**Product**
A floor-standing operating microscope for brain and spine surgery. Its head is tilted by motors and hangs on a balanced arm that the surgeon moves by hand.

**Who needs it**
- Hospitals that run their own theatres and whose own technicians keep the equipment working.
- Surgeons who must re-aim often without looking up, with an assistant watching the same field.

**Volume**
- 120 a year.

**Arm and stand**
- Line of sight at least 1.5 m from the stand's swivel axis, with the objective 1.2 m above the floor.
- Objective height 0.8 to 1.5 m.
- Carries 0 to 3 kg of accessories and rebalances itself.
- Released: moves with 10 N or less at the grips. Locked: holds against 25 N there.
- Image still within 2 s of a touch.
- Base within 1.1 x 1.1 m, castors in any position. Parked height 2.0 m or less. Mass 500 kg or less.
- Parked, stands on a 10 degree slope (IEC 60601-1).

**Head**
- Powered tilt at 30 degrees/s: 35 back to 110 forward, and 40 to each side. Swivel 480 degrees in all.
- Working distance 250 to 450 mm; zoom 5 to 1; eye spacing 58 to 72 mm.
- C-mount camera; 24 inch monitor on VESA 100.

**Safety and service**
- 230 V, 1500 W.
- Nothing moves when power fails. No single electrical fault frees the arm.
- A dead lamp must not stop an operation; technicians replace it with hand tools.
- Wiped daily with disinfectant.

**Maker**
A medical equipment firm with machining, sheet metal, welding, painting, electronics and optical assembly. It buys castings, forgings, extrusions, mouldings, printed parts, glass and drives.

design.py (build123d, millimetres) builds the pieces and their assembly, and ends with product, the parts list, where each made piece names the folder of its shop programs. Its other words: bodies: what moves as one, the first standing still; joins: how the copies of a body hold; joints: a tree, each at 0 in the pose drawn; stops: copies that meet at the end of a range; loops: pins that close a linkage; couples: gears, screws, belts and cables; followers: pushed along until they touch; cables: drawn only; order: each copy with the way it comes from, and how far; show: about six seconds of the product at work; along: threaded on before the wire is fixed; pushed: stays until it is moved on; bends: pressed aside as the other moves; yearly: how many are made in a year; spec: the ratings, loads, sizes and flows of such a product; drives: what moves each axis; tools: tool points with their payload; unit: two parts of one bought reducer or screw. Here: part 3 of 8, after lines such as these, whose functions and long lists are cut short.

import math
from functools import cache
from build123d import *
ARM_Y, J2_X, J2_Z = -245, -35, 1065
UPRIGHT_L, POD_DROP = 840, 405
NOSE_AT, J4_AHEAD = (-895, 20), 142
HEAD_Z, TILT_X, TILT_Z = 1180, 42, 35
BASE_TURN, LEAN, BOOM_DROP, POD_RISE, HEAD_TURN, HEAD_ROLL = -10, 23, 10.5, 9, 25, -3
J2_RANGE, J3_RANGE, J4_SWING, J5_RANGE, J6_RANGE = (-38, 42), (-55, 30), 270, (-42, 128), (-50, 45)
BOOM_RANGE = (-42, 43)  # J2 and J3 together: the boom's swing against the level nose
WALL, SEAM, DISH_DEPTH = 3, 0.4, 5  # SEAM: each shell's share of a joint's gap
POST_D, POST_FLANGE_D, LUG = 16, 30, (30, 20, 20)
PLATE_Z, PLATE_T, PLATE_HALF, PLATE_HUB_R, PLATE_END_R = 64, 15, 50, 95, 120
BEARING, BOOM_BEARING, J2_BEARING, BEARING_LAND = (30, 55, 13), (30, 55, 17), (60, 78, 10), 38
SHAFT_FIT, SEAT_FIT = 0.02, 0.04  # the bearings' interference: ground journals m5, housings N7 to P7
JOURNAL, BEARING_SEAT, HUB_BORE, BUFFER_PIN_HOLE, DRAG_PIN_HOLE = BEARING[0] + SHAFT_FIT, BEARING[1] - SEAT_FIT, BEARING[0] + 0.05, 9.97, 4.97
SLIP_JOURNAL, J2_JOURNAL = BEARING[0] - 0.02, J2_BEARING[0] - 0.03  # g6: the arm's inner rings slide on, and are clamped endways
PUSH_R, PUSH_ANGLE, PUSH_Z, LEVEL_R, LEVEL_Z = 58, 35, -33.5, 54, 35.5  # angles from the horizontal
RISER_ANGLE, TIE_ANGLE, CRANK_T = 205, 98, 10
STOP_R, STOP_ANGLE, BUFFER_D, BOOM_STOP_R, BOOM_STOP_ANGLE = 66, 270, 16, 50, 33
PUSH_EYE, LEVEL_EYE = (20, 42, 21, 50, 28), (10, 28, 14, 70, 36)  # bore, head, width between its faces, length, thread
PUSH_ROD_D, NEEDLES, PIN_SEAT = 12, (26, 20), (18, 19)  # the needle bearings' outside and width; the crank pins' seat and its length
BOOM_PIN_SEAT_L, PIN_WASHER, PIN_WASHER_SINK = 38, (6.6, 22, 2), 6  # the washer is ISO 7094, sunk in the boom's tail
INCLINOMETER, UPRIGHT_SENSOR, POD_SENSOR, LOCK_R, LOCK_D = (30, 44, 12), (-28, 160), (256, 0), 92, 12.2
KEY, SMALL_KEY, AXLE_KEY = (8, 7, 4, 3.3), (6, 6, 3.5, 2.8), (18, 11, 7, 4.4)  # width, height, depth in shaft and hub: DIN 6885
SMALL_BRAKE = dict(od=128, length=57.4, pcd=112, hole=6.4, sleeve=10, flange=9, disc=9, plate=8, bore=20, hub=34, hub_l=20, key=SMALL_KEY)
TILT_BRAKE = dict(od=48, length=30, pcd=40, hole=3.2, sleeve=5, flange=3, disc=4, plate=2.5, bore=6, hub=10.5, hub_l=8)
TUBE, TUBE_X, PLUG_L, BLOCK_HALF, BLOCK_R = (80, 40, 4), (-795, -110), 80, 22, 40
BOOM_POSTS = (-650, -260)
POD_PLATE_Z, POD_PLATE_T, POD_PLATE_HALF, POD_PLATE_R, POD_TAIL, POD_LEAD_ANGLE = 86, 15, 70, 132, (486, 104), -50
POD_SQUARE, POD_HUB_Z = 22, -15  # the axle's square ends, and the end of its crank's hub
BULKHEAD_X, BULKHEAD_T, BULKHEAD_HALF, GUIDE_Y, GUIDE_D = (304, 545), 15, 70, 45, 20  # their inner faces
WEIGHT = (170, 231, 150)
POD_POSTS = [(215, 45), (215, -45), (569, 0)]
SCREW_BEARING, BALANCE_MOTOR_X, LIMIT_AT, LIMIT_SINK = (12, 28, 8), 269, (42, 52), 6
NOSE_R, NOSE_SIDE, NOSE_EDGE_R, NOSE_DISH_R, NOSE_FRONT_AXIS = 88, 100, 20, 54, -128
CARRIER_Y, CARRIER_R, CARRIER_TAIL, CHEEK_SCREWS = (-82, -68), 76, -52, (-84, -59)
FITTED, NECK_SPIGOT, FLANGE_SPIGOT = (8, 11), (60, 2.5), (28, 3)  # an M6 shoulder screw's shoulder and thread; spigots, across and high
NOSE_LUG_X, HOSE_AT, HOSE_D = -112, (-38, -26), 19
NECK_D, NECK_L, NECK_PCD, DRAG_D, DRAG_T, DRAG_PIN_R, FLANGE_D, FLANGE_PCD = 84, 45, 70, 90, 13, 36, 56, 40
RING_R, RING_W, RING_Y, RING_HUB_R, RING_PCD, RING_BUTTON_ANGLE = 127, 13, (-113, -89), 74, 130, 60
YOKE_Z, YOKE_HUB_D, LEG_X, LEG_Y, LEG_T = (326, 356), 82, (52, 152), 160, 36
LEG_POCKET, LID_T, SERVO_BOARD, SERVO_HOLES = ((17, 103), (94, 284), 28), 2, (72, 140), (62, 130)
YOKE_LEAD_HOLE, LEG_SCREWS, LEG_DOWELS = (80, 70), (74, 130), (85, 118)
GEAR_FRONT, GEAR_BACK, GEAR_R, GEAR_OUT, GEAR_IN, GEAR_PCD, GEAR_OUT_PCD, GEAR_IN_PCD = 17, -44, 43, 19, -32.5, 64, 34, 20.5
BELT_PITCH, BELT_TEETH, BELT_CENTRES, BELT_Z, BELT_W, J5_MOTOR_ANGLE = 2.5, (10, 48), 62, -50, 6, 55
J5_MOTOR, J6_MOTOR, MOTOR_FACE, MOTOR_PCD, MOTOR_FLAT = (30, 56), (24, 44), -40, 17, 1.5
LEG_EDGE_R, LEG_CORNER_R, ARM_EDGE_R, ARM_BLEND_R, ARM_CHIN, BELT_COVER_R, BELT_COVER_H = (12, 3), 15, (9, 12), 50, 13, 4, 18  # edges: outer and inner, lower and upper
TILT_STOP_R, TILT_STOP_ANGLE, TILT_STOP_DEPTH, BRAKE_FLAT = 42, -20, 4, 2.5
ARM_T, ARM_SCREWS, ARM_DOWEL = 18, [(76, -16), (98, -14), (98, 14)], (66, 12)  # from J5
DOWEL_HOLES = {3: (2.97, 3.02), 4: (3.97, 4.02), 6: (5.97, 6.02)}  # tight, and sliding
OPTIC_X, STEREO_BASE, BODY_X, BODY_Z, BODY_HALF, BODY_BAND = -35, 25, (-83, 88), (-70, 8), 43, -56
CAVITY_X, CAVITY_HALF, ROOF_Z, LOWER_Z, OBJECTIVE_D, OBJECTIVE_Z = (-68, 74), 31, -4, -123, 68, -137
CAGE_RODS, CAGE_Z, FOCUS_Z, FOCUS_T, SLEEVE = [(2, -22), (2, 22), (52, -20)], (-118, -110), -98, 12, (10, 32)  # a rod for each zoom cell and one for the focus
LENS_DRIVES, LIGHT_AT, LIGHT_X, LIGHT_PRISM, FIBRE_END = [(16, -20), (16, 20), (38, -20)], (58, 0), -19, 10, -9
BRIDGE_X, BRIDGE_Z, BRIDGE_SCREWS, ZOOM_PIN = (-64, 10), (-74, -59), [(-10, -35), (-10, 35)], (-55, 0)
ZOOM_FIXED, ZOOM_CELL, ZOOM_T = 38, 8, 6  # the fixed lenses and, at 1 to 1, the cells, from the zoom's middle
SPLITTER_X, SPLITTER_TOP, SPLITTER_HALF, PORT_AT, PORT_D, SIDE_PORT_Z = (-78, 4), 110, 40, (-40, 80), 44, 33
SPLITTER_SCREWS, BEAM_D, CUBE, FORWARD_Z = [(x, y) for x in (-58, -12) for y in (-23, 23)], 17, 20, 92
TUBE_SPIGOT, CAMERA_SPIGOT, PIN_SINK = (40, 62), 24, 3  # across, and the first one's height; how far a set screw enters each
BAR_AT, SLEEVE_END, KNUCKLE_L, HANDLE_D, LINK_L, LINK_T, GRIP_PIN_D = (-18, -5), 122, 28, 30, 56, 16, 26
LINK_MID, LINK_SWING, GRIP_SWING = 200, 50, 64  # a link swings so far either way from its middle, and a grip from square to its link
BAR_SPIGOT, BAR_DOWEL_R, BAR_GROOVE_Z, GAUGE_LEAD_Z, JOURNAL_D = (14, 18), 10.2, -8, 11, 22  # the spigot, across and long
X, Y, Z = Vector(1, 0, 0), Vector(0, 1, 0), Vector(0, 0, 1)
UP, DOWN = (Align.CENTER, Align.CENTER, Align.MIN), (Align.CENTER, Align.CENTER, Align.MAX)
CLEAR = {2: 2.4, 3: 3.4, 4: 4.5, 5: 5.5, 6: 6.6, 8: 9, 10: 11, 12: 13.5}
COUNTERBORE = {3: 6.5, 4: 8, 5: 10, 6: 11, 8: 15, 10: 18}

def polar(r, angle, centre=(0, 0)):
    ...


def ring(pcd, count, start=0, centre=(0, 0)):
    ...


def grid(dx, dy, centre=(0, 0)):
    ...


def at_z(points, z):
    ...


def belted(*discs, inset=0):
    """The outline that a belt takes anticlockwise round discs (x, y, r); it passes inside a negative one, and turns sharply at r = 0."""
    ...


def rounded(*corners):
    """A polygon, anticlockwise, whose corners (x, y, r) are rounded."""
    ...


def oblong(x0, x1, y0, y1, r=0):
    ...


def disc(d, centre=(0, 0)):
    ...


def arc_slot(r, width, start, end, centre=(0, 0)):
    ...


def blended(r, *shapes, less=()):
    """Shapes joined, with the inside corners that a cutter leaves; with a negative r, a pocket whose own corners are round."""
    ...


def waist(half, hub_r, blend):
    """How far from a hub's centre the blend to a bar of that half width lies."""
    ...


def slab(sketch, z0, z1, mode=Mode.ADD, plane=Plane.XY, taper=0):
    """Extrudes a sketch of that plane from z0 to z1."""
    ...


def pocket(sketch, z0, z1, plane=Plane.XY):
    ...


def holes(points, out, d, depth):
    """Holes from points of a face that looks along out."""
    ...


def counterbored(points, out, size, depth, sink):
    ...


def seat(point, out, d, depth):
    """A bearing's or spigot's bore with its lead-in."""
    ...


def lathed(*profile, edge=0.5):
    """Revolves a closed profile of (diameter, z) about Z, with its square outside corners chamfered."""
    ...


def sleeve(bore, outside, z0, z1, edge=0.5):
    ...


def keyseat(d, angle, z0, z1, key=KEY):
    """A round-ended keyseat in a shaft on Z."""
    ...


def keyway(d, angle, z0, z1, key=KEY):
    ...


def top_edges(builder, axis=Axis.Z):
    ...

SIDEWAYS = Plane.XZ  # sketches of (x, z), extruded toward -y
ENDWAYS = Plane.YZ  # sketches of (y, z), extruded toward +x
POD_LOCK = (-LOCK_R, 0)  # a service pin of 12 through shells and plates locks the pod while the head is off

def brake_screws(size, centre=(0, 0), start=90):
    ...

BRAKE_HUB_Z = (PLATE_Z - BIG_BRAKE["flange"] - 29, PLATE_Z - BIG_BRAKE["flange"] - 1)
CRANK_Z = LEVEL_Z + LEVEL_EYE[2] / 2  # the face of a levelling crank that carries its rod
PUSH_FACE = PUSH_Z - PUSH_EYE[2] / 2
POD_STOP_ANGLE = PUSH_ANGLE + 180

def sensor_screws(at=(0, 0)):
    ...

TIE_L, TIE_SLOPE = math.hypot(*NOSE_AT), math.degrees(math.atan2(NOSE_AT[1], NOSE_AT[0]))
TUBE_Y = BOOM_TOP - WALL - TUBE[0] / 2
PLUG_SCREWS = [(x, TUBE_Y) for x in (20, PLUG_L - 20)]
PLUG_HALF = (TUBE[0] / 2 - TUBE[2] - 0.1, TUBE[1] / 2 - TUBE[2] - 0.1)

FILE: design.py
def make_boom_tube():
    with BuildPart() as tube:
        slab(oblong(TUBE_Y - TUBE[0] / 2, TUBE_Y + TUBE[0] / 2, -TUBE[1] / 2, TUBE[1] / 2), *TUBE_X, plane=ENDWAYS)
        pocket(oblong(TUBE_Y - TUBE[0] / 2 + TUBE[2], TUBE_Y + TUBE[0] / 2 - TUBE[2], TUBE[2] - TUBE[1] / 2, TUBE[1] / 2 - TUBE[2]), *TUBE_X, ENDWAYS)
        holes([(end + way * x, y, -TUBE[1] / 2) for end, way in zip(TUBE_X, (1, -1)) for x, y in PLUG_SCREWS], -Z, CLEAR[8], TUBE[2])
        holes([(x, TUBE_Y - TUBE[0] / 2, 0) for x in BOOM_POSTS], -Y, POST_D + 1, TUBE[2])
        holes([(x, TUBE_Y + TUBE[0] / 2, 0) for x in BOOM_POSTS], Y, CLEAR[5], TUBE[2])
    return tube.part


def boom_block(outline, hinge, bearing, end, way):
    """A hub on two bearings whose plug is bonded and screwed into the tube's end."""
    low, high = TUBE_Y - PLUG_HALF[0], TUBE_Y + PLUG_HALF[0]
    with BuildPart() as block:
        slab(outline, -BLOCK_HALF, BLOCK_HALF)
        slab(oblong(*sorted((end - way, end + way * PLUG_L)), low, high), -PLUG_HALF[1], PLUG_HALF[1])
        for side in (-1, 1):
            seat((*hinge, side * BLOCK_HALF), Z * side, BEARING_SEAT, bearing[2])
        holes([(*hinge, BLOCK_HALF)], Z, BEARING[1] - 8, 2 * BLOCK_HALF)
        holes([(end + way * x, y, PLUG_HALF[1]) for x, y in PLUG_SCREWS], Z, 8, 2 * PLUG_HALF[1])
    return block.part


BOOM_PIN_AT = polar(PUSH_R, PUSH_ANGLE - BOOM_DROP)


def make_boom_tail():
    end, pin = TUBE_X[1], BOOM_PIN_AT
    low, high = TUBE_Y - PLUG_HALF[0], TUBE_Y + PLUG_HALF[0]
    with BuildPart() as tail:
        add(boom_block(belted((0, 0, BLOCK_R), (*pin, 17), (-45, high - 30, 30), (end, high, 0), (end, low, 0), (-85, low - 22, -22)), (0, 0), BOOM_BEARING, end, -1))
        slab(disc(30, pin), PUSH_Z + PUSH_EYE[2] / 2, 0)
        seat((*pin, PUSH_Z + PUSH_EYE[2] / 2), -Z, PIN_SEAT[0], 2 * BLOCK_HALF + 1)
        holes([(*pin, BLOCK_HALF)], Z, PIN_WASHER[1] + 1, PIN_WASHER_SINK)
    return tail.part


BOOM_STOP = polar(BOOM_STOP_R, BOOM_STOP_ANGLE, NOSE_AT)


def make_boom_head():
    end = TUBE_X[0]
    low, high = TUBE_Y - PLUG_HALF[0], TUBE_Y + PLUG_HALF[0]
    with BuildPart() as head:
        add(boom_block(belted((*NOSE_AT, BLOCK_R), (end - 22, low - 16, -16), (end, low, 0), (end, high, 0), (NOSE_AT[0] + 30, high - 40, 40)), NOSE_AT, BEARING, end, 1))
        holes([(*BOOM_STOP, BLOCK_HALF)], Z, BUFFER_PIN_HOLE, 2 * BLOCK_HALF)
    return head.part


POD_CRANK_KEY_Z = (2 - PLATE_Z, POD_HUB_Z - 2)
POD_AXLE_END = POD_PLATE_Z + POD_PLATE_T
POD_SQUARE_L, POD_SQUARE_HOLE = POD_PLATE_T + 0.7, POD_SQUARE + 0.05


def square(side):
    return oblong(-side / 2, side / 2, -side / 2, side / 2)


def make_pod_axle():
    """It takes the weight's moment, 290 N m, from the plates on its square ends to the crank's key."""
    end = POD_AXLE_END - 0.3
    with BuildPart() as axle:
        lathed((0, -end), (SLIP_JOURNAL, -end), (SLIP_JOURNAL, end), (0, end))
        for span in (BRAKE_HUB_Z, POD_CRANK_KEY_Z):
            keyseat(30, 0, *span)
        for side in (-1, 1):
            pocket(disc(40) - square(POD_SQUARE), side * (end - POD_SQUARE_L), side * end)
            holes([(0, 0, side * end)], Z * side, 10, 22)
    return axle.part


def make_pod_crank():
    pin, stop = polar(PUSH_R, PUSH_ANGLE - POD_RISE), polar(STOP_R, POD_STOP_ANGLE - POD_RISE)
    with BuildPart() as crank:
        slab(belted((0, 0, 30), (*pin, 17), (0, 0, 30), (*stop, 12)), 1 - PLATE_Z, PUSH_FACE)
        slab(disc(BEARING_LAND + 3), -PLATE_Z, 1 - PLATE_Z)
        slab(disc(50), PUSH_FACE, POD_HUB_Z)
        seat((0, 0, POD_HUB_Z), Z, HUB_BORE, PLATE_Z + POD_HUB_Z)
        keyway(30, 0, -PLATE_Z, POD_HUB_Z)
        seat((*pin, PUSH_FACE), Z, PIN_SEAT[0], PLATE_Z + PUSH_FACE)
        holes([(*stop, PUSH_FACE)], Z, BUFFER_PIN_HOLE, PLATE_Z + PUSH_FACE)
    return crank.part


def make_pod_collar():
    """Between a bearing of the pod's hinge and the pod's plate."""
    with BuildPart() as collar:
        sleeve(30.1, BEARING_LAND + 3, PLATE_Z + BEARING[2], POD_PLATE_Z)
    return collar.part


def make_axle_washer():
    with BuildPart() as washer:
        sleeve(CLEAR[10], 44, 0, 4)
    return washer.part


BULKHEAD_MIDS = (BULKHEAD_X[0] - BULKHEAD_T / 2, BULKHEAD_X[1] + BULKHEAD_T / 2)
BULKHEAD_SCREWS = [(x, y) for x in BULKHEAD_MIDS for y in (-22, 22)]


def pod_plate(post_hole):
    """Its round front weighs against the upright's trim weight, and its round tail against the head."""
    (tail, r), blend = POD_TAIL, POD_PLATE_HALF + 40
    necks = [waist(POD_PLATE_HALF, POD_PLATE_R, 40), tail - waist(POD_PLATE_HALF, r, 40)]
    with BuildPart() as plate:
        slab(belted((0, 0, POD_PLATE_R), *[(x, -blend, -40) for x in necks], (tail, 0, r), *[(x, blend, -40) for x in necks[::-1]]), 0, POD_PLATE_T)
        pocket(square(POD_SQUARE_HOLE), 0, POD_PLATE_T)
        holes(at_z(BULKHEAD_SCREWS, POD_PLATE_T), Z, CLEAR[8], POD_PLATE_T)
        holes(at_z(POD_POSTS, POD_PLATE_T), Z, post_hole, POD_PLATE_T)
    return plate.part


def make_pod_plate_outer():
    return pod_plate(POST_D + 1)


def make_pod_plate_inner():
    with BuildPart() as plate:
        add(pod_plate(CLEAR[5]))
        holes([(*POD_LOCK, POD_PLATE_T)], Z, LOCK_D, POD_PLATE_T)
        holes(at_z(sensor_screws(POD_SENSOR), POD_PLATE_T), Z, 4, POD_PLATE_T)
    return plate.part


GUIDES = [(-GUIDE_Y, 0), (GUIDE_Y, 0)]
MOUNT_SCREWS, NUT_SCREWS = [(0, -25), (0, 25)], ring(38, 4, 45)
WEIGHT_TRAVEL = (BULKHEAD_X[1] - BULKHEAD_X[0] - WEIGHT[0]) / 2


def make_bulkhead():
    """Across the pod, as (y, z): its face toward the weight is z = 0."""
    with BuildPart() as wall:
        slab(oblong(-BULKHEAD_HALF, BULKHEAD_HALF, -POD_PLATE_Z, POD_PLATE_Z, 3), -BULKHEAD_T, 0)
        for at in GUIDES:
            seat((*at, 0), Z, GUIDE_D + 0.02, 10)
        seat((0, 0, 0), Z, SCREW_BEARING[1] - SHAFT_FIT, SCREW_BEARING[2])
        holes([(0, 0, 0)], Z, 23, BULKHEAD_T)
        holes([(*LIMIT_AT, 0)], Z, 8.4, BULKHEAD_T)
        holes([(*LIMIT_AT, 0)], Z, 20, LIMIT_SINK)
        holes(at_z(MOUNT_SCREWS, 0), Z, 5, BULKHEAD_T)
        for side in (-1, 1):
            holes([(y, side * POD_PLATE_Z, -BULKHEAD_T / 2) for y in (-22, 22)], Y * side, 8, 20)
    return wall.part


def make_guide_shaft():
    with BuildPart() as shaft:
        lathed((0, -10), (GUIDE_D, -10), (GUIDE_D, BULKHEAD_X[1] - BULKHEAD_X[0] + 10), (0, BULKHEAD_X[1] - BULKHEAD_X[0] + 10), edge=1)
    return shaft.part


def make_weight():
    """Sketched as (y, z), along the guides from its front face."""
    length, high, wide = WEIGHT
    with BuildPart() as weight:
        slab(oblong(-high / 2, high / 2, -wide / 2, wide / 2, 12), 0, length)
        holes(at_z([*GUIDES, (0, 0)], 0), -Z, 22, length)
        for z, out in ((0, -Z), (length, Z)):
            for at in GUIDES:
                seat((*at, z), out, 26, 25)
        holes([(0, 0, 0)], -Z, 50, 11)
        holes([(0, 0, 0)], -Z, 28, 42)
        holes(at_z(NUT_SCREWS, 11), -Z, 4, 14)
    return weight.part


def make_guide_bush():
    with BuildPart() as bush:
        sleeve(GUIDE_D + 0.05, 26.04, 0, 25, 0.4)  # r7 outside
    return bush.part


def make_lead_screw():
    span = BULKHEAD_X[1] - BULKHEAD_X[0]
    with BuildPart() as screw:
        lathed((8, -30), (12, -30), (12, 0), (16, 0), (16, 2), (20, 4), (20, span - 4), (16, span - 2), (16, span), (12, span), (12, span + 8), (0, span + 8), (0, -14), (8, -14))
        with Locations((3, 0, -22)):
            Box(1.2, 8, 16, align=(Align.MIN, Align.CENTER, Align.CENTER))  # the bore's flat
    return screw.part


def make_lead_nut():
    with BuildPart() as nut:
        lathed((20.1, 5), (48, 5), (48, 11), (27.9, 11), (27.9, 40), (20.1, 40))
        holes(at_z(NUT_SCREWS, 5), -Z, CLEAR[4], 6)
    return nut.part


MOUNT_L = BULKHEAD_X[0] - BULKHEAD_T - BALANCE_MOTOR_X
GEAR_MOTOR_SCREWS = ring(28, 4, 45)


def make_motor_mount():
    """A cup between the front bulkhead (z = 0) and the balance motor."""
    with BuildPart() as mount:
        lathed((22.1, -MOUNT_L), (62, -MOUNT_L), (62, 0), (36, 0), (36, 4 - MOUNT_L), (22.1, 4 - MOUNT_L))
        holes(at_z(GEAR_MOTOR_SCREWS, -MOUNT_L), -Z, CLEAR[3], 4)
        holes(at_z(MOUNT_SCREWS, 0), Z, CLEAR[5], MOUNT_L)
    return mount.part


def make_balance_motor():
    with BuildPart() as motor:
        lathed((0, -110.5), (35, -110.5), (35, -96.5), (35.8, -96.5), (35.8, -39.5), (36, -39.5), (36, 0), (22, 0), (22, 2.5), (8.1, 2.5), (8.1, -8), (0, -8))
        holes(at_z(GEAR_MOTOR_SCREWS, 0), Z, 3, 7)
    return motor.part


def make_balance_motor_shaft():
    with BuildPart() as shaft:
        lathed((0, -7.8), (8, -7.8), (8, 20), (0, 20))
        pocket(oblong(3, 5, -4, 4), 4.5, 20)
    return shaft.part


def make_limit_sensor():
    with BuildPart() as sensor:
        lathed((0, -32), (6.5, -32), (6.5, -26), (8, -26), (8, -0.5), (0, -0.5))
    return sensor.part


# ======== Nose and J4 ========
NOSE_LUG_Z = NOSE_SIDE - WALL - LUG[1] / 2
NECK_SCREWS, RING_SCREWS, FLANGE_SCREWS = ring(NECK_PCD, 4, 45), [polar(RING_PCD / 2, a) for a in (100, 150, 210, 260)], ring(FLANGE_PCD, 4, 60)
CARRIER_T = CARRIER_Y[1] - CARRIER_Y[0]
WING_TOP, FITTED_HOLE = CARRIER_T + 5, FITTED[0] + 0.02


def make_nose_carrier():
    """Seen from above, about J4, from its underside up."""
    tail, x = J4_AHEAD + CARRIER_TAIL, J4_AHEAD + NOSE_LUG_X
    with BuildPart() as carrier:
        with BuildSketch():
            Circle(CARRIER_R)
            add(oblong(0, tail, -CRANK_Z, CRANK_Z))
        extrude(amount=CARRIER_T)
        slab(blended(3.5, disc(2 * CARRIER_R), oblong(x - 14, x + 14, -NOSE_LUG_Z - 5, NOSE_LUG_Z + 5, 4)), CARRIER_T - 4, CARRIER_T)
        for side in (-1, 1):
            slab(oblong(x - 14, x + 14, *sorted((side * (NOSE_LUG_Z - 10), side * (NOSE_LUG_Z + 5))), 4), CARRIER_T, WING_TOP)
            pocket(oblong(J4_AHEAD + CHEEK_SCREWS[0] - 12, 99, *sorted((side * CRANK_Z, side * 70)), 3.5), 0, CARRIER_T)
            for d, depth in ((FITTED_HOLE, 20.5 - CRANK_T), (6, 22 + FITTED[1] - CRANK_T)):
                holes([(J4_AHEAD + u, side * CRANK_Z, CARRIER_T / 2) for u in CHEEK_SCREWS], Y * side, d, depth)
            holes([(x, side * NOSE_LUG_Z, WING_TOP)], Z, CLEAR[5], 9)
        holes([(0, 0, CARRIER_T)], Z, 48, CARRIER_T)
        seat((0, 0, 0), -Z, NECK_SPIGOT[0] + 0.05, NECK_SPIGOT[1] + 0.5)
        counterbored(at_z(NECK_SCREWS, CARRIER_T), Z, 6, CARRIER_T, 6.5)
        holes(at_z(brake_screws(SMALL_BRAKE, start=180), CARRIER_T), Z, 6, CARRIER_T)
        holes(at_z(RING_SCREWS, CARRIER_T), Z, 5, CARRIER_T)
    return carrier.part


CHEEK_FOOT = [(x, sum(CARRIER_Y) / 2) for x in CHEEK_SCREWS]


def nose_cheek(*lobes):
    foot = [(CHEEK_SCREWS[0] - 5, CARRIER_Y[1] - 5, 3), (CHEEK_SCREWS[0] - 5, CARRIER_Y[0] + 3, 3), (CARRIER_TAIL - 1, CARRIER_Y[0] + 3, 3)]
    with BuildPart() as cheek:
        slab(belted(*foot, *lobes, (-62, -4, -36)), 0, CRANK_T)
        seat((0, 0, 0), -Z, HUB_BORE, CRANK_T)
        holes(at_z(CHEEK_FOOT, 0), -Z, FITTED_HOLE, CRANK_T)
    return cheek.part


def make_nose_cheek_outer():
    """Its horn takes the tie rod."""
    pin = polar(LEVEL_R, TIE_ANGLE)
    with BuildPart() as cheek:
        add(nose_cheek((0, 0, 26), (*pin, 13)))
        holes([(*pin, 0)], -Z, 10, CRANK_T)
    return cheek.part


def make_nose_cheek_inner():
    """Its slot ends the boom's swing, before the pod meets the base or the nose meets the boom's shells."""
    high, low = (BOOM_STOP_ANGLE + BOOM_DROP + end for end in BOOM_RANGE)
    with BuildPart() as cheek:
        add(nose_cheek((*polar(BOOM_STOP_R, high), BUFFER_D), (0, 0, BOOM_STOP_R + BUFFER_D), (*polar(BOOM_STOP_R, low), BUFFER_D)))
        pocket(arc_slot(BOOM_STOP_R, BUFFER_D + 0.6, high, low), 0, CRANK_T)
    return cheek.part


def make_nose_axle():
    end = CRANK_Z + CRANK_T - 0.3
    with BuildPart() as axle:
        lathed((0, -end), (SLIP_JOURNAL, -end), (SLIP_JOURNAL, end), (0, end))
        for side in (-1, 1):
            holes([(0, 0, side * end)], Z * side, 10, 22)
    return axle.part


def make_j4_neck():
    """Hangs under the carrier, whose underside is z = 0."""
    d, width = BEARING_SEAT, BEARING[2]
    with BuildPart() as neck:
        lathed((d, -NECK_L), (NECK_D, -NECK_L), (NECK_D, 0), (NECK_SPIGOT[0], 0), NECK_SPIGOT, (d, NECK_SPIGOT[1]), (d, -width), (47, -width), (47, width - NECK_L), (d, width - NECK_L))
        holes(at_z(NECK_SCREWS, 0), Z, 6, 16)
        holes([(DRAG_PIN_R, 0, -NECK_L)], -Z, DRAG_PIN_HOLE, 8)
    return neck.part


HUB_TOP = -NECK_L - DRAG_T - 1  # the yoke's hub, under the carrier
J4_KEY_Z = (CARRIER_T + SMALL_BRAKE["flange"] + 1, CARRIER_T + SMALL_BRAKE["flange"] + 19)


def make_j4_shaft():
    top, pilot = J4_KEY_Z[1] + 6, HUB_TOP - FLANGE_SPIGOT[1]
    with BuildPart() as shaft:
        lathed((10, pilot), (FLANGE_SPIGOT[0], pilot), (FLANGE_SPIGOT[0], HUB_TOP), (FLANGE_D, HUB_TOP), (FLANGE_D, -NECK_L - 2), (BEARING_LAND, -NECK_L - 2), (BEARING_LAND, -NECK_L),
               (SLIP_JOURNAL, -NECK_L), (SLIP_JOURNAL, -3), (27.6, -3), (27.6, 0), (30, 0), (30, 10), (20 + SHAFT_FIT, 10), (20 + SHAFT_FIT, top), (10, top))
        keyseat(20, 90, *J4_KEY_Z, SMALL_KEY)
        holes(at_z(FLANGE_SCREWS, HUB_TOP), -Z, 6, DRAG_T + 1)
    return shaft.part


DRAG_LUG_ANGLE = -62


def make_drag_ring():
    """Its upper groove takes the neck's pin and its lower one the yoke's: together they allow a turn and a half."""
    with BuildPart() as drag:
        slab(blended(2.5, disc(DRAG_D), Rot(0, 0, DRAG_LUG_ANGLE) * oblong(DRAG_D / 2 - 5, DRAG_D / 2 + 19, -7, 7, 4)), 0, DRAG_T)
        holes([(0, 0, DRAG_T)], Z, FLANGE_D + 0.2, DRAG_T)
        pocket(arc_slot(DRAG_PIN_R, 5.2, -J4_SWING / 2, J4_SWING / 2), DRAG_T - 4.5, DRAG_T)
        pocket(arc_slot(DRAG_PIN_R, 5.2, 180 - J4_SWING / 2, 180 + J4_SWING / 2), 0, 4.5)
    return drag.part


BUTTON_BOSS = RING_W + 3
RING_BUTTONS = [Plane((*polar(RING_R + 2, 180 + s * RING_BUTTON_ANGLE), sum(RING_Y) / 2 - CARRIER_Y[0]), z_dir=(*polar(1, 180 + s * RING_BUTTON_ANGLE), 0)) for s in (-1, 1)]

def make_ring_rail():
    """The handle under the nose, with a brake button on each side."""
    low, high = (y - CARRIER_Y[0] for y in RING_Y)
    mid, turn = RING_R - RING_W / 2, 80
    tip = polar(60, turn - 90, polar(mid, turn))
    with BuildPart() as rail:
        slab(belted((0, 0, RING_R), (tip[0], -tip[1], RING_W / 2), (0, 0, RING_W - RING_R), (*tip, RING_W / 2)), low, high)
        fillet(rail.edges().group_by(Axis.Z)[0] + rail.edges().group_by(Axis.Z)[-1], 4)
        lathed((NECK_D + 0.6, -14), (2 * RING_HUB_R - 8, -14), (2 * RING_HUB_R - 8, low), (2 * RING_HUB_R, low), (2 * RING_HUB_R, 0), (NECK_D + 0.6, 0))
        with BuildSketch(Plane.XY):
            add(disc(2 * RING_HUB_R - 8))
            add([disc(NECK_D + 7), *[disc(14, at) for at in RING_SCREWS]], mode=Mode.SUBTRACT)
        extrude(amount=-11, mode=Mode.SUBTRACT)
        for angle in (90, 180 - RING_BUTTON_ANGLE + 14, 180 + RING_BUTTON_ANGLE - 14, 270):
            slab(Rot(0, 0, angle) * oblong(RING_HUB_R - 2, mid, -7, 7), low + 5, high - 3)
        for plane in RING_BUTTONS:
            slab(disc(42), -BUTTON_BOSS, 0, plane=plane)
            holes([plane.origin], plane.z_dir, 19.2, RING_W + 12)
        holes(at_z(RING_SCREWS, 0), Z, CLEAR[5], 14)
    return rail.part


def make_brake_button_ring():
    with BuildPart() as bezel:
        lathed((0, -22), (19, -22), (19, 0), (29, 0), (27, 2), (21, 2), (21, 0.5), (0, 0.5), edge=0)
    return bezel.part


def make_brake_button_cap():
    with BuildPart() as cap:
        lathed((0, 0.5), (20.6, 0.5), (20.6, 3), (15, 5), (0, 5.5), edge=0)
    return cap.part


# ======== Yoke and tilt drives ========
YOKE_HUB_TOP = J2_Z + polar(UPRIGHT_L, LEAN)[0] + polar(TIE_L, TIE_SLOPE + BOOM_DROP)[1] + CARRIER_Y[0] + HUB_TOP - HEAD_Z
YOKE_MID, LEAD_X = sum(YOKE_Z) / 2, sum(LEG_X) / 2
LEAD_TURN = (66, 18)  # the corner of the cables' channel in the yoke's top
ARM_WAYS, RIB_TOE, RIB_Y_END = (68, 73), 122, 30  # the arm's front and back edge, from x; where the rib behind the hub ends


def yoke_arm_plan(flare=False):
    """With flare, the outline along which its upper edges are rounded: it leaves the arm before the hub, so that the rounding runs out."""
    along = lambda x, angle, run, r: (*polar(run, angle, (x, LEG_Y)), r)
    ends, rear = [along(LEG_X[1], ARM_WAYS[1], 30, 0), along(LEG_X[0], ARM_WAYS[0], 30, 0)], along(LEG_X[1], ARM_WAYS[1], -175, 22)
    if flare:
        return rounded(*ends, along(LEG_X[0], ARM_WAYS[0], -105, 60), (-120, 10, 0), (-120, -90, 0), (170, -90, 0), along(LEG_X[1], ARM_WAYS[1], -115, 90))
    return blended(ARM_BLEND_R, disc(YOKE_HUB_D), rounded(*ends, along(LEG_X[0], ARM_WAYS[0], -160, 0), (*polar(YOKE_HUB_D / 2 - 2, -78), 0), rear))


def make_yoke_arm():
    """The hub flows into the arm; a rib backs it, and its underside rises toward the front."""
    (low, high), r = YOKE_Z, YOKE_HUB_D / 2
    with BuildPart(mode=Mode.PRIVATE) as crown:
        slab(yoke_arm_plan(True), low - 1, high)
        fillet([e for e in top_edges(crown) if 20 < e.center().Y < LEG_Y + 15 or e.center().X > 100 and -80 < e.center().Y < LEG_Y + 15], ARM_EDGE_R[1])
    with BuildPart(mode=Mode.PRIVATE) as rib:
        with BuildSketch(Plane.XZ):
            add(rounded((0, high, 0), (RIB_TOE, high, 0), (r + 26, YOKE_HUB_TOP, 40), (0, YOKE_HUB_TOP, 0)))
        revolve(axis=Axis.Z)
        slab(blended(12, disc(YOKE_HUB_D), yoke_arm_plan() & oblong(0, 200, -r, RIB_Y_END, 0)), high, YOKE_HUB_TOP, Mode.INTERSECT)
    with BuildPart() as arm:
        slab(yoke_arm_plan(), low - 1, high)
        slab(rounded((-60, low + 1.4 * ARM_CHIN, 0), (14, low, 160), (200, low, 0), (200, high + 1, 0), (-60, high + 1, 0)), -LEG_Y - 40, 60, Mode.INTERSECT, SIDEWAYS)
        under = [f for f in arm.faces() if f.normal_at().Z < -0.5]
        fillet([e for e in arm.edges() if e.center().Y < LEG_Y + 15 and sum(e in f.edges() for f in under) == 1], ARM_EDGE_R[0])
        add(crown.part, mode=Mode.INTERSECT)
        add(rib.part)
        split(bisect_by=Plane.XZ.offset(-LEG_Y))
        for a, b in (((0, 0), LEAD_TURN), (LEAD_TURN, (LEAD_X, LEG_Y + 8))):
            pocket(belted((*a, 6.5), (*b, 6.5)), low + 6, YOKE_HUB_TOP)
        holes([(*YOKE_LEAD_HOLE, low)], -Z, 18, high - low)
        counterbored(at_z(FLANGE_SCREWS, low), -Z, 6, 60, YOKE_HUB_TOP - low - 15)
        holes([(-DRAG_PIN_R, 0, YOKE_HUB_TOP)], Z, DRAG_PIN_HOLE, 8)
        holes([(x, LEG_Y, YOKE_MID - 3) for x in LEG_SCREWS], Y, 8, 20)
        holes([(x, LEG_Y, YOKE_MID - 3) for x in LEG_DOWELS], Y, DOWEL_HOLES[6][0], 10)
        holes([(0, 0, YOKE_HUB_TOP)], Z, FLANGE_SPIGOT[0] + 0.05, FLANGE_SPIGOT[1] + 0.5)
    return arm.part


GEAR_SCREWS, OUTPUT_SCREWS = ring(GEAR_PCD, 8), ring(GEAR_OUT_PCD, 8)


def belt_cover_screws(angle):
    return [polar(36, angle + a) for a in (-68, 68, 180)]


def gearbox_outline(motor_angle, inset=0):
    return belted((0, 0, GEAR_R), (*polar(BELT_CENTRES, motor_angle), 22), inset=inset)


def gearbox_seats(motor_angle, motor, sweep):
    """The seats of a strain wave gear and its motor, and the groove whose ends stop the joint and home it; the output looks along +z."""
    at = polar(BELT_CENTRES, motor_angle)
    holes([(0, 0, GEAR_FRONT)], Z, 75, GEAR_FRONT)
    seat((0, 0, 0), Z, 54.02, -GEAR_BACK)
    holes(at_z(GEAR_SCREWS, 0), Z, 3, 10)
    holes([(*at, GEAR_FRONT)], Z, motor[0] + 1, GEAR_FRONT - MOTOR_FACE)
    holes([(*at, GEAR_BACK)], -Z, 9, MOTOR_FACE - GEAR_BACK)
    holes(at_z(ring(MOTOR_PCD, 2, motor_angle, at), GEAR_BACK), -Z, CLEAR[2], MOTOR_FACE - GEAR_BACK)
    holes(at_z(belt_cover_screws(motor_angle), GEAR_BACK), -Z, 3, 10)
    pocket(arc_slot(TILT_STOP_R, 5.2, *sweep), GEAR_FRONT - TILT_STOP_DEPTH, GEAR_FRONT)


LEG_TOP, LEG_SPAN = YOKE_Z[1] - TILT_Z, (LEG_X[0] - TILT_X, LEG_X[1] - TILT_X)
LEG_MID = LEAD_X - TILT_X
BOARD_AT, BOARD_Z = (LEG_MID, LEG_POCKET[1][0] + 94), 4 - LEG_POCKET[2]
LID_SCREWS = [(LEG_MID - 22, y) for y in (LEG_POCKET[1][0] + 5, LEG_POCKET[1][1] - 8)]
LID = oblong(LEG_POCKET[0][0] - 3, LEG_POCKET[0][1] + 3, LEG_POCKET[1][0] - 3, LEG_POCKET[1][1] + 3, 8)
BRAKE_LEAD_HOLE = (LEG_MID + 14, LEG_POCKET[1][0] + 10)


def leg_blank():
    """The outline along which the leg's edges are rounded: it leaves the leg above the hub, so that the rounding runs out."""
    top = [(x - way * LEG_CORNER_R, LEG_TOP + 2 - LEG_CORNER_R, LEG_CORNER_R) for x, way in zip(LEG_SPAN[::-1], (1, -1))]
    return belted((LEG_SPAN[1], -80, 0), *top, (LEG_SPAN[0] - 30, 140, -30), (-90, 110, 0), (-90, -80, 0))


def make_yoke_leg():
    """About J5: x to the back, y up, z from its inner face toward the microscope. It houses the servo board."""
    (x0, x1), (y0, y1), deep = LEG_POCKET
    motor = polar(BELT_CENTRES, J5_MOTOR_ANGLE)
    board_posts = [oblong(x - 4 - 16 * (x < LEG_MID), x + 4 + 16 * (x > LEG_MID), y - 4, y + 4, 3) for x, y in grid(*SERVO_HOLES, BOARD_AT)]
    lid_posts = [belted((x, y, 5), (x, y + (12 if y > BOARD_AT[1] else -12), 5)) for x, y in LID_SCREWS]
    with BuildPart() as leg:
        slab(leg_blank(), -LEG_T, 0)
        for face, edge in zip((0, -1), LEG_EDGE_R):
            fillet([e for e in leg.faces().sort_by(Axis.Z)[face].edges() if e.center().X > -80 and e.center().Y > -70], edge)
        slab(belted((0, 0, GEAR_R), (LEG_SPAN[1] - 50, 72, 50), (LEG_SPAN[1], LEG_TOP + 9, 0), (LEG_SPAN[0], LEG_TOP + 9, 0), (LEG_SPAN[0] - 60, 110, -60)), -LEG_T, 0, Mode.INTERSECT)
        slab(gearbox_outline(J5_MOTOR_ANGLE), GEAR_BACK, GEAR_FRONT)
        pocket(LID, -LID_T, 0)
        for floor, posts in ((BOARD_Z, lid_posts), (-deep, lid_posts + board_posts)):
            pocket(blended(-3.5, oblong(x0, x1, y0, y1, 6), less=posts), floor, 0)
        pocket(belted((LEG_MID, y1 - 8, 6.5), (LEG_MID, LEG_TOP - 15, 6.5)), -18, 0)
        pocket(belted((*motor, 4.5), (LEG_MID, y0 + 6, 4.5)), -14, GEAR_FRONT)
        gearbox_seats(J5_MOTOR_ANGLE, J5_MOTOR, [TILT_STOP_ANGLE + end for end in J5_RANGE])
        holes(at_z(grid(*SERVO_HOLES, BOARD_AT), BOARD_Z), Z, 3, 7)
        holes(at_z(LID_SCREWS, -LID_T), Z, 3, 8)
        counterbored([(x - TILT_X, YOKE_MID - TILT_Z - 3, -LEG_T) for x in LEG_SCREWS], -Z, 8, LEG_T, 16)
        holes([(x - TILT_X, YOKE_MID - TILT_Z - 3, 0) for x in LEG_DOWELS], Z, DOWEL_HOLES[6][1], 9)
        holes([(*BRAKE_LEAD_HOLE, -LEG_T)], -Z, 5, LEG_T - deep)
    return leg.part


def make_yoke_lid():
    with BuildPart() as lid:
        slab(Face(LID.outer_wire().offset_2d(-0.3)), -LID_T, 0)
        holes(at_z(LID_SCREWS, 0), Z, CLEAR[3], LID_T)
    return lid.part


J6_X = BODY_X[1] + GEAR_OUT  # the seat of J6's gear
ARM_Y_IN = LEG_Y - GEAR_OUT - ARM_T
STOP_PIN_IN = 16 - (GEAR_OUT - GEAR_FRONT) - TILT_STOP_DEPTH + 0.5  # how deep a stop pin of 16 stands in its hole


def make_inner_arm():
    """From J5's output back to the side tilt's housing."""
    end = J6_X - GEAR_BACK - TILT_X
    with BuildPart() as arm:
        slab(belted((0, 0, 29), (end - 6, -23, 6), (end - 6, 23, 6)), GEAR_OUT, GEAR_OUT + ARM_T)
        counterbored(at_z(OUTPUT_SCREWS, GEAR_OUT + ARM_T), Z, 3, ARM_T, 10)
        holes([(0, 0, GEAR_OUT)], -Z, 20, 3)
        counterbored(at_z(ARM_SCREWS, GEAR_OUT), -Z, 6, ARM_T, 7)
        holes([(*ARM_DOWEL, GEAR_OUT + ARM_T)], Z, DOWEL_HOLES[6][0], 10)
        holes([(*polar(TILT_STOP_R, TILT_STOP_ANGLE), GEAR_OUT)], -Z, DRAG_PIN_HOLE, STOP_PIN_IN)
    return arm.part


def make_side_tilt_housing():
    """About J6: x toward the inner arm, z toward the microscope."""
    with BuildPart() as housing:
        slab(belted((0, 0, GEAR_R), (ARM_Y_IN, -29, 0), (ARM_Y_IN, 29, 0)), GEAR_BACK, GEAR_FRONT)
        gearbox_seats(0, J6_MOTOR, [90 - end for end in J6_RANGE[::-1]])
        pocket(belted((BELT_CENTRES, 0, 4.5), (BELT_CENTRES, -40, 4.5)), 3, GEAR_FRONT)
        for points, d, depth in ((ARM_SCREWS, 6, 16), ([ARM_DOWEL], DOWEL_HOLES[6][1], 9)):
            holes([(ARM_Y_IN, -y, J6_X - TILT_X - x) for x, y in points], X, d, depth)
    return housing.part


COVER_BACK = GEAR_BACK - BELT_COVER_H
STUB_FLANGE = (GEAR_IN - 7, GEAR_IN - 4)


def make_belt_cover():
    """It carries the tilt's brake."""
    with BuildPart() as cover:
        slab(gearbox_outline(0), COVER_BACK, GEAR_BACK)
        fillet(cover.edges().group_by(Axis.Z)[0], BELT_COVER_R)
        pocket(belted((0, 0, 28), (BELT_CENTRES, 0, 18)), COVER_BACK + 5, GEAR_BACK)
        counterbored(at_z(belt_cover_screws(0), COVER_BACK), -Z, 3, BELT_COVER_H, BELT_COVER_H - 5)
        holes([(0, 0, COVER_BACK)], -Z, 12, 5)
        holes(at_z(brake_screws(TILT_BRAKE, start=270), COVER_BACK), -Z, 3, 5)
    return cover.part


def make_brake_stub():
    """Piloted in the gear's pulley and screwed on with it, it takes the brake's hub on a flat."""
    (low, high), hub = STUB_FLANGE, COVER_BACK - TILT_BRAKE["flange"]
    tip, d = hub - TILT_BRAKE["hub_l"] - 1, TILT_BRAKE["bore"]
    with BuildPart() as stub:
        lathed((0, tip), (d, tip), (d, hub), (10, hub), (10, low), (26.96, low), (26.96, high), (0, high), edge=0.3)
        pocket(oblong(BRAKE_FLAT, d, -d, d), tip, hub)
        holes(at_z(ring(GEAR_IN_PCD, 3), low), -Z, CLEAR[3], high - low)
    return stub.part


def make_tilt_brake_rotor():
    size = TILT_BRAKE
    with BuildPart() as rotor:
        slab(disc(size["pcd"] - size["sleeve"] - 2), size["flange"], size["flange"] + size["disc"])
        slab(disc(size["hub"]), size["flange"], size["flange"] + size["hub_l"])
        pocket(disc(size["bore"] + 0.04) - oblong(BRAKE_FLAT + 0.02, 6, -6, 6), 0, size["length"])
    return rotor.part


def make_gear_housing():
    with BuildPart() as case:
        lathed((18.9, -26), (54, -26), (54, 0), (74, 0), (74, 7), (54, 7), (54, 18), (45.9, 18), (45.9, 2), (18.9, 2), edge=0.6)
        holes(at_z(GEAR_SCREWS, 7), Z, 3.5, 7)
    return case.part


def make_gear_output():
    with BuildPart() as output:
        sleeve(18.9, 45, 2.3, GEAR_OUT)
        holes(at_z(OUTPUT_SCREWS, GEAR_OUT), Z, 3, 4.5)
    return output.part


def make_gear_input():
    with BuildPart() as shaft:
        lathed((14, GEAR_IN), (27, GEAR_IN), (27, -26.4), (18, -26.4), (18, GEAR_OUT + 1), (14, GEAR_OUT + 1))
        holes(at_z(ring(GEAR_IN_PCD, 6), GEAR_IN), -Z, 3, 4.5)
    return shaft.part


def pulley_radius(teeth):
    """At the tips of a T2.5 pulley's teeth."""
    return teeth * BELT_PITCH / (2 * math.pi) - 0.27


def toothed(teeth):
    r, step = pulley_radius(teeth), 360 / teeth
    return Face(Wire.make_polygon([(*polar(r - drop, (k + f) * step), 0) for k in range(teeth) for f, drop in ((0, 0), (0.35, 0), (0.5, 1), (0.85, 1))]))


def make_gear_pulley():
    with BuildPart() as pulley:
        slab(toothed(BELT_TEETH[1]), BELT_Z - 4, BELT_Z + 4)
        lathed((14, BELT_Z + 4), (32, BELT_Z + 4), (32, GEAR_IN + 2), (27.02, GEAR_IN + 2), (27.02, GEAR_IN), (14, GEAR_IN), edge=0)
        holes([(0, 0, BELT_Z - 4)], -Z, 27, GEAR_IN - 4 - BELT_Z + 4)
        holes(at_z(ring(GEAR_IN_PCD, 3), GEAR_IN), Z, CLEAR[3], 4)
    return pulley.part


def make_motor_pulley():
    with BuildPart() as pulley:
        slab(toothed(BELT_TEETH[0]), BELT_Z - 3.5, BELT_Z + 3.5)
        for z in (BELT_Z - 4.3, BELT_Z + 3.5):
            slab(disc(11), z, z + 0.8)
        pocket(disc(4.04) - oblong(MOTOR_FLAT + 0.02, 3, -3, 3), BELT_Z - 5, BELT_Z + 5)
    return pulley.part


def make_timing_belt():
    """T2.5, 200 long; drawn without its teeth."""
    discs = [(0, 0, pulley_radius(BELT_TEETH[1])), (BELT_CENTRES, 0, pulley_radius(BELT_TEETH[0]))]
    with BuildPart() as belt:
        slab(belted(*discs, inset=-0.65), BELT_Z - BELT_W / 2, BELT_Z + BELT_W / 2)
        pocket(belted(*discs, inset=-0.02), BELT_Z - BELT_W, BELT_Z + BELT_W)
    return belt.part


def servo_case(size):
    d, length = size
    with BuildPart() as case:
        lathed((4.1, 0), (4.1, -2), (8.9, -2), (8.9, 0), (d, 0), (d, length), (0, length), (0, length - 6), (d / 2 + 0.6, length - 6), (d / 2 + 0.6, 8), (4.1, 8), edge=0.4)
        holes(at_z(ring(MOTOR_PCD, 2), 0), -Z, 2, 5)
    return case.part


def servo_rotor(size):
    d, length = size
    with BuildPart() as rotor:
        lathed((0, -14), (4, -14), (4, 8.3), (d / 2, 8.3), (d / 2, length - 6.3), (0, length - 6.3), edge=0.3)
        pocket(oblong(MOTOR_FLAT, 3, -3, 3), -14, -5)
    return rotor.part


# ======== Microscope ========
# Each eye's beam: front lens, objective (f 360 to 660 together), zoom, splitter cube, pentaprism, deflecting prism, tilt mirror, tube lens, Porro pair, diverging lens, eyepiece.
# It is parallel from the objective to the tube lens, which with its diverging lens has f 220. Eight reflections leave it true to side, and the Porro pair erects it. It magnifies 1.4 to 15 times.
CHANNELS = [(OPTIC_X, s * STEREO_BASE / 2) for s in (-1, 1)]
BAR_HALF_W, BAR_LEADS = BODY_HALF + 13, (52, 16)
BAR_SET_SCREWS = [(BAR_AT[0], side * (BAR_HALF_W + BAR_GROOVE_Z)) for side in (-1, 1)]
BAR_DOWELS = [polar(BAR_DOWEL_R, angle, BAR_AT) for angle in (LINK_MID + 90, LINK_MID - 90)]  # as (x, z)
HOOD_SCREWS, HOOD_LEADS = [(65, -22), (65, 22)], (58, 50)  # the leads enter the left side near the axis of J5, as (x, z)
ZOOM_Z = (ROOF_Z + BRIDGE_Z[1]) / 2
ZOOM_TRAVEL = (ROOF_Z - ZOOM_T / 2 - ZOOM_Z, BRIDGE_Z[1] + SLEEVE[1] - ZOOM_T / 2 - ZOOM_Z)  # a cell from the middle, at its two stops


BODY_ROWS = [(-19, BAR_HALF_W, BODY_X[0], 27), (-31, 53.5, -82.7, 29), (-43, 49, -82, 32), (BODY_BAND, 43.5, -81, 36)]  # z, half width at the handles, front, the front's corners


def body_plan(wide, front, corner, inset=0):
    """It swells to the handles' seats, and its front is round."""
    side = [(BODY_X[1] - 8, BODY_HALF - 8, 8), (BAR_AT[0] + 13, wide - 30, 30), (BAR_AT[0] - 13, wide - 30, 30), (front + corner, BODY_HALF - corner, corner)]
    return belted(*side, *[(x, -y, r) for x, y, r in side[::-1]], inset=inset)


def make_microscope_body():
    low, top = BODY_Z
    with BuildPart() as body:
        loft([Pos(0, 0, z) * body_plan(*row) for z, *row in BODY_ROWS])
        slab(body_plan(*BODY_ROWS[0][1:]), BODY_ROWS[0][0], top)
        slab(body_plan(*BODY_ROWS[-1][1:], 1.5), low, BODY_BAND)
        slab(oblong(BODY_X[1] - 10, BODY_X[1], -27, 27), top, TILT_Z + 26)
        pocket(oblong(*CAVITY_X, -CAVITY_HALF, CAVITY_HALF, 12), low, ROOF_Z)
        holes(at_z(CHANNELS, top), Z, 20.05, top - ZOOM_Z - ZOOM_FIXED + 2.5)
        holes(at_z(CHANNELS, top), Z, BEAM_D, 12)
        holes(at_z(CAGE_RODS, top), Z, 5, 12)
        holes(at_z(LENS_DRIVES, top), Z, 10, 12)
        holes(at_z(BRIDGE_SCREWS, low), -Z, 3, 9)
        holes(at_z([LIGHT_AT, BAR_LEADS], top), Z, 9, 12)
        counterbored(at_z(SPLITTER_SCREWS + HOOD_SCREWS, ROOF_Z), -Z, 4, top - ROOF_Z, 4.5)
        holes([(BODY_X[1], y, TILT_Z + z) for y, z in OUTPUT_SCREWS], X, CLEAR[3], 10)
        holes([(BODY_X[1], 0, TILT_Z)], X, 20, 10)
        holes([(BODY_X[1], 0, TILT_Z - TILT_STOP_R)], X, DRAG_PIN_HOLE, STOP_PIN_IN)
        holes(at_z(BAR_SET_SCREWS, top), Z, 4, top - BAR_AT[1])
        for side, (x, z) in zip((-1, 1), BAR_DOWELS):
            holes([(x, side * BAR_HALF_W, z)], Y * side, DOWEL_HOLES[3][1], 7)
            for d, depth in ((BAR_SPIGOT[0] + 0.03, BAR_SPIGOT[1] + 1), (7, BAR_HALF_W - CAVITY_HALF + 4)):
                holes([(BAR_AT[0], side * BAR_HALF_W, BAR_AT[1])], Y * side, d, depth)
                add(Solid.make_cone(d / 2, 0, 0.3 * d, Plane((BAR_AT[0], side * (BAR_HALF_W - depth), BAR_AT[1]), z_dir=-Y * side)), mode=Mode.SUBTRACT)  # the drill's point
    return body.part


def make_cage_rod():
    with BuildPart() as rod:
        lathed((0, CAGE_Z[1]), (6, CAGE_Z[1]), (6, ROOF_Z), (4, ROOF_Z), (4, ROOF_Z + 2), (5, ROOF_Z + 2), (5, ROOF_Z + 8.5), (4, ROOF_Z + 9), (0, ROOF_Z + 9), edge=0)
        holes([(0, 0, CAGE_Z[1])], -Z, 3, 9)
    return rod.part


def make_carriage_sleeve():
    """The long bronze guide of a lens carriage."""
    with BuildPart() as guide:
        sleeve(6.03, SLEEVE[0], 0, SLEEVE[1], 0.3)
    return guide.part


def make_zoom_carriage():
    """The upper cell; turned over, it is the lower one. Its fork runs on a pin."""
    low, high = -ZOOM_T / 2, ZOOM_T / 2
    with BuildPart() as carriage:
        slab(belted((*ZOOM_PIN, 7), (*CHANNELS[0], 13), (*CAGE_RODS[0], 7.5), (*LENS_DRIVES[0], 5), (*CHANNELS[1], 13)), low, high)
        pocket(belted((ZOOM_PIN[0] - 10, 0, 3.02), (ZOOM_PIN[0] + 1, 0, 3.02)), low, high)
        holes(at_z(CHANNELS, high), Z, 20.05, ZOOM_T - 1)
        for points, d in ((CHANNELS, BEAM_D), (CAGE_RODS[:1], SLEEVE[0] - 0.04), (LENS_DRIVES[:1], 3)):
            holes(at_z(points, high), Z, d, ZOOM_T)
    return carriage.part


def make_focus_carriage():
    """Its sleeve runs on the rod beside the spindle, and a slot on another keeps it from turning."""
    forked, guide = (Vector(*at) for at in CAGE_RODS[1:])
    way = (guide - forked).normalized()
    with BuildPart() as carriage:
        slab(rounded((OPTIC_X - 30, -29, 22), (guide.X + 9, -29, 8), (guide.X + 9, -11, 8), (12, 29, 8), (OPTIC_X - 30, 29, 22)), 0, FOCUS_T)
        pocket(belted(*[(p.X, p.Y, 3.02) for p in (forked - way, forked + way)]), 0, FOCUS_T)
        holes([(OPTIC_X, 0, FOCUS_T)], Z, 50.05, FOCUS_T - 2)
        for at, d in (((OPTIC_X, 0), 46), (CAGE_RODS[0], 8), (CAGE_RODS[2], SLEEVE[0] - 0.04), (LENS_DRIVES[2], 3)):
            holes([(*at, FOCUS_T)], Z, d, FOCUS_T)
    return carriage.part


LIGHT_Z = BRIDGE_Z[1] - LIGHT_PRISM / 2


def make_lens_bridge():
    """It holds the zoom's lower lenses and the light's last pieces. The fibre's end, at the condenser's focus, shines by a prism down through the objective,
    16 behind the eyes' beams: 2.5 to 1.4 degrees off the view, on the field's middle at every working distance."""
    (low, high), floor = BRIDGE_Z, BRIDGE_Z[1] - LIGHT_PRISM
    with BuildPart() as bridge:
        plan = oblong(*BRIDGE_X, 1 - CAVITY_HALF, CAVITY_HALF - 1, 10)
        slab(plan, low, high)
        slab(blended(7, plan, belted(*[(x, y - math.copysign(2.7, y), 6) for x, y in BRIDGE_SCREWS])), low, BODY_Z[0])
        holes(at_z(CHANNELS, high), Z, 20.05, high - ZOOM_Z + ZOOM_FIXED + 2.5)
        pocket(oblong(LIGHT_X - LIGHT_PRISM / 2 - 0.1, LIGHT_X + LIGHT_PRISM / 2 + 0.1, -8, 8, 2.5), floor, high)
        holes([(LIGHT_X, 0, low)], -Z, 12.05, 4)
        for points, d in ((CHANNELS, BEAM_D), ([(LIGHT_X, 0)], 9), (CAGE_RODS[:2], 6.05), ([ZOOM_PIN], DOWEL_HOLES[6][0])):
            holes(at_z(points, high), Z, d, high - low)
        holes(at_z(BRIDGE_SCREWS, low), -Z, CLEAR[3], BODY_Z[0] - low)
        for d, end in ((7.1, FIBRE_END), (6, LIGHT_X)):
            holes([(BRIDGE_X[1], 0, LIGHT_Z)], X, d, BRIDGE_X[1] - end)
    return bridge.part


def right_prism(side, width):
    """About the point where it turns a beam from +z to -x."""
    half = side / 2
    with BuildPart() as glass:
        slab(rounded((-half, -half, 0), (half, -half, 0), (-half, half, 0)), -width / 2, width / 2, plane=SIDEWAYS)
    return glass.part


def make_pentaprism():
    """It turns a beam from +z to -x by two reflections."""
    half, far = CUBE / 2, CUBE * (0.5 + math.tan(math.radians(22.5)))
    with BuildPart() as glass:
        slab(rounded((-half, -half, 0), (half, -half, 0), (far, half, 0), (half, far, 0), (-half, half, 0)), -half, half, plane=SIDEWAYS)
    return glass.part


def plane_mirror(length, width):
    """Its silvered face is z = 0."""
    with BuildPart() as glass:
        Box(length, width, 3, align=DOWN)
    return glass.part


def lens(d, edge, crown):
    with BuildPart() as glass:
        with BuildSketch(Plane.XZ):
            with BuildLine():
                Polyline((0, edge + crown), (0, 0), (d / 2, 0), (d / 2, edge))
                TangentArc((0, edge + crown), (d / 2, edge), tangent=(1, 0))
            make_face()
        revolve(axis=Axis.Z)
    return glass.part


def make_lens_drive_case():
    with BuildPart() as case:
        lathed((4.1, -9), (10, -9), (10, 0), (20, 0), (20, 52), (0, 52), (0, 50), (4.1, 50))
    return case.part


def lens_drive_spindle(reach):
    """Its M3 tip is screwed into a carriage whose top is z = 0."""
    with BuildPart() as spindle:
        lathed((0, -6), (3, -6), (3, 0), (4, 0), (4, reach), (0, reach), edge=0.3)
    return spindle.part


LOWER_SCREWS = [(44, 16), (26, -16)]


def make_objective_plate():
    low, high = CAGE_Z
    with BuildPart() as plate:
        slab(rounded((OPTIC_X - 33, -33, 30), (70, -24, 10), (70, 24, 10), (OPTIC_X - 33, 33, 30)), low, high)
        holes([(OPTIC_X, 0, high)], Z, 56.05, high - low)
        counterbored(at_z(CAGE_RODS, low), -Z, 3, high - low, 4)
        holes(at_z(LOWER_SCREWS, low), -Z, 3, high - low)
    return plate.part


def make_objective_cell():
    with BuildPart() as cell:
        lathed((46, OBJECTIVE_Z), (OBJECTIVE_D, OBJECTIVE_Z), (OBJECTIVE_D, LOWER_Z - 0.3), (62, LOWER_Z - 0.3), (62, CAGE_Z[0]), (56, CAGE_Z[0]), (56, CAGE_Z[1] - 1), (50.05, CAGE_Z[1] - 1), (50.05, OBJECTIVE_Z + 6), (46, OBJECTIVE_Z + 6))
    return cell.part


def make_lower_cover():
    def tub(inset):
        with BuildPart() as form:
            slab(belted((OPTIC_X - 2, 0, BODY_HALF - 2), (70, 18 - BODY_HALF, 16), (70, BODY_HALF - 18, 16), inset=inset), BODY_Z[0] - 0.3, LOWER_Z + inset, taper=2.5)
            fillet(form.faces().sort_by(Axis.Z)[0].edges(), 4 - inset)
            pocket(rounded((74 - inset, LOWER_Z, 0), (100, LOWER_Z, 0), (100, LOWER_Z + 50, 0)), -50, 50, SIDEWAYS)
        return form.part

    with BuildPart() as cover:
        add(tub(0))
        add(tub(2), mode=Mode.SUBTRACT)
        for at in LOWER_SCREWS:
            slab(disc(9, at), LOWER_Z + 1, CAGE_Z[0])
        holes(at_z(LOWER_SCREWS, LOWER_Z), -Z, CLEAR[3], 6)
        holes([(OPTIC_X, 0, LOWER_Z)], -Z, 63, 2)
        holes(at_z(CAGE_RODS, LOWER_Z), -Z, COUNTERBORE[3], 2)  # for the cage's screws: cover, plate and objective come off as one
    return cover.part


PORT_PIN_Y, TUBE_PIN_X = SPLITTER_HALF - 6, SPLITTER_X[0] + 6  # where the ports' set screws stand
SIDE_PORTS, SPLITTER_FRONT_SCREWS = ((-1, CAMERA_SPIGOT, 10), (1, PORT_D, 13)), [(SPLITTER_X[0], y, BODY_Z[1] + 7) for y in (-6, 20)]  # side, seat and its depth
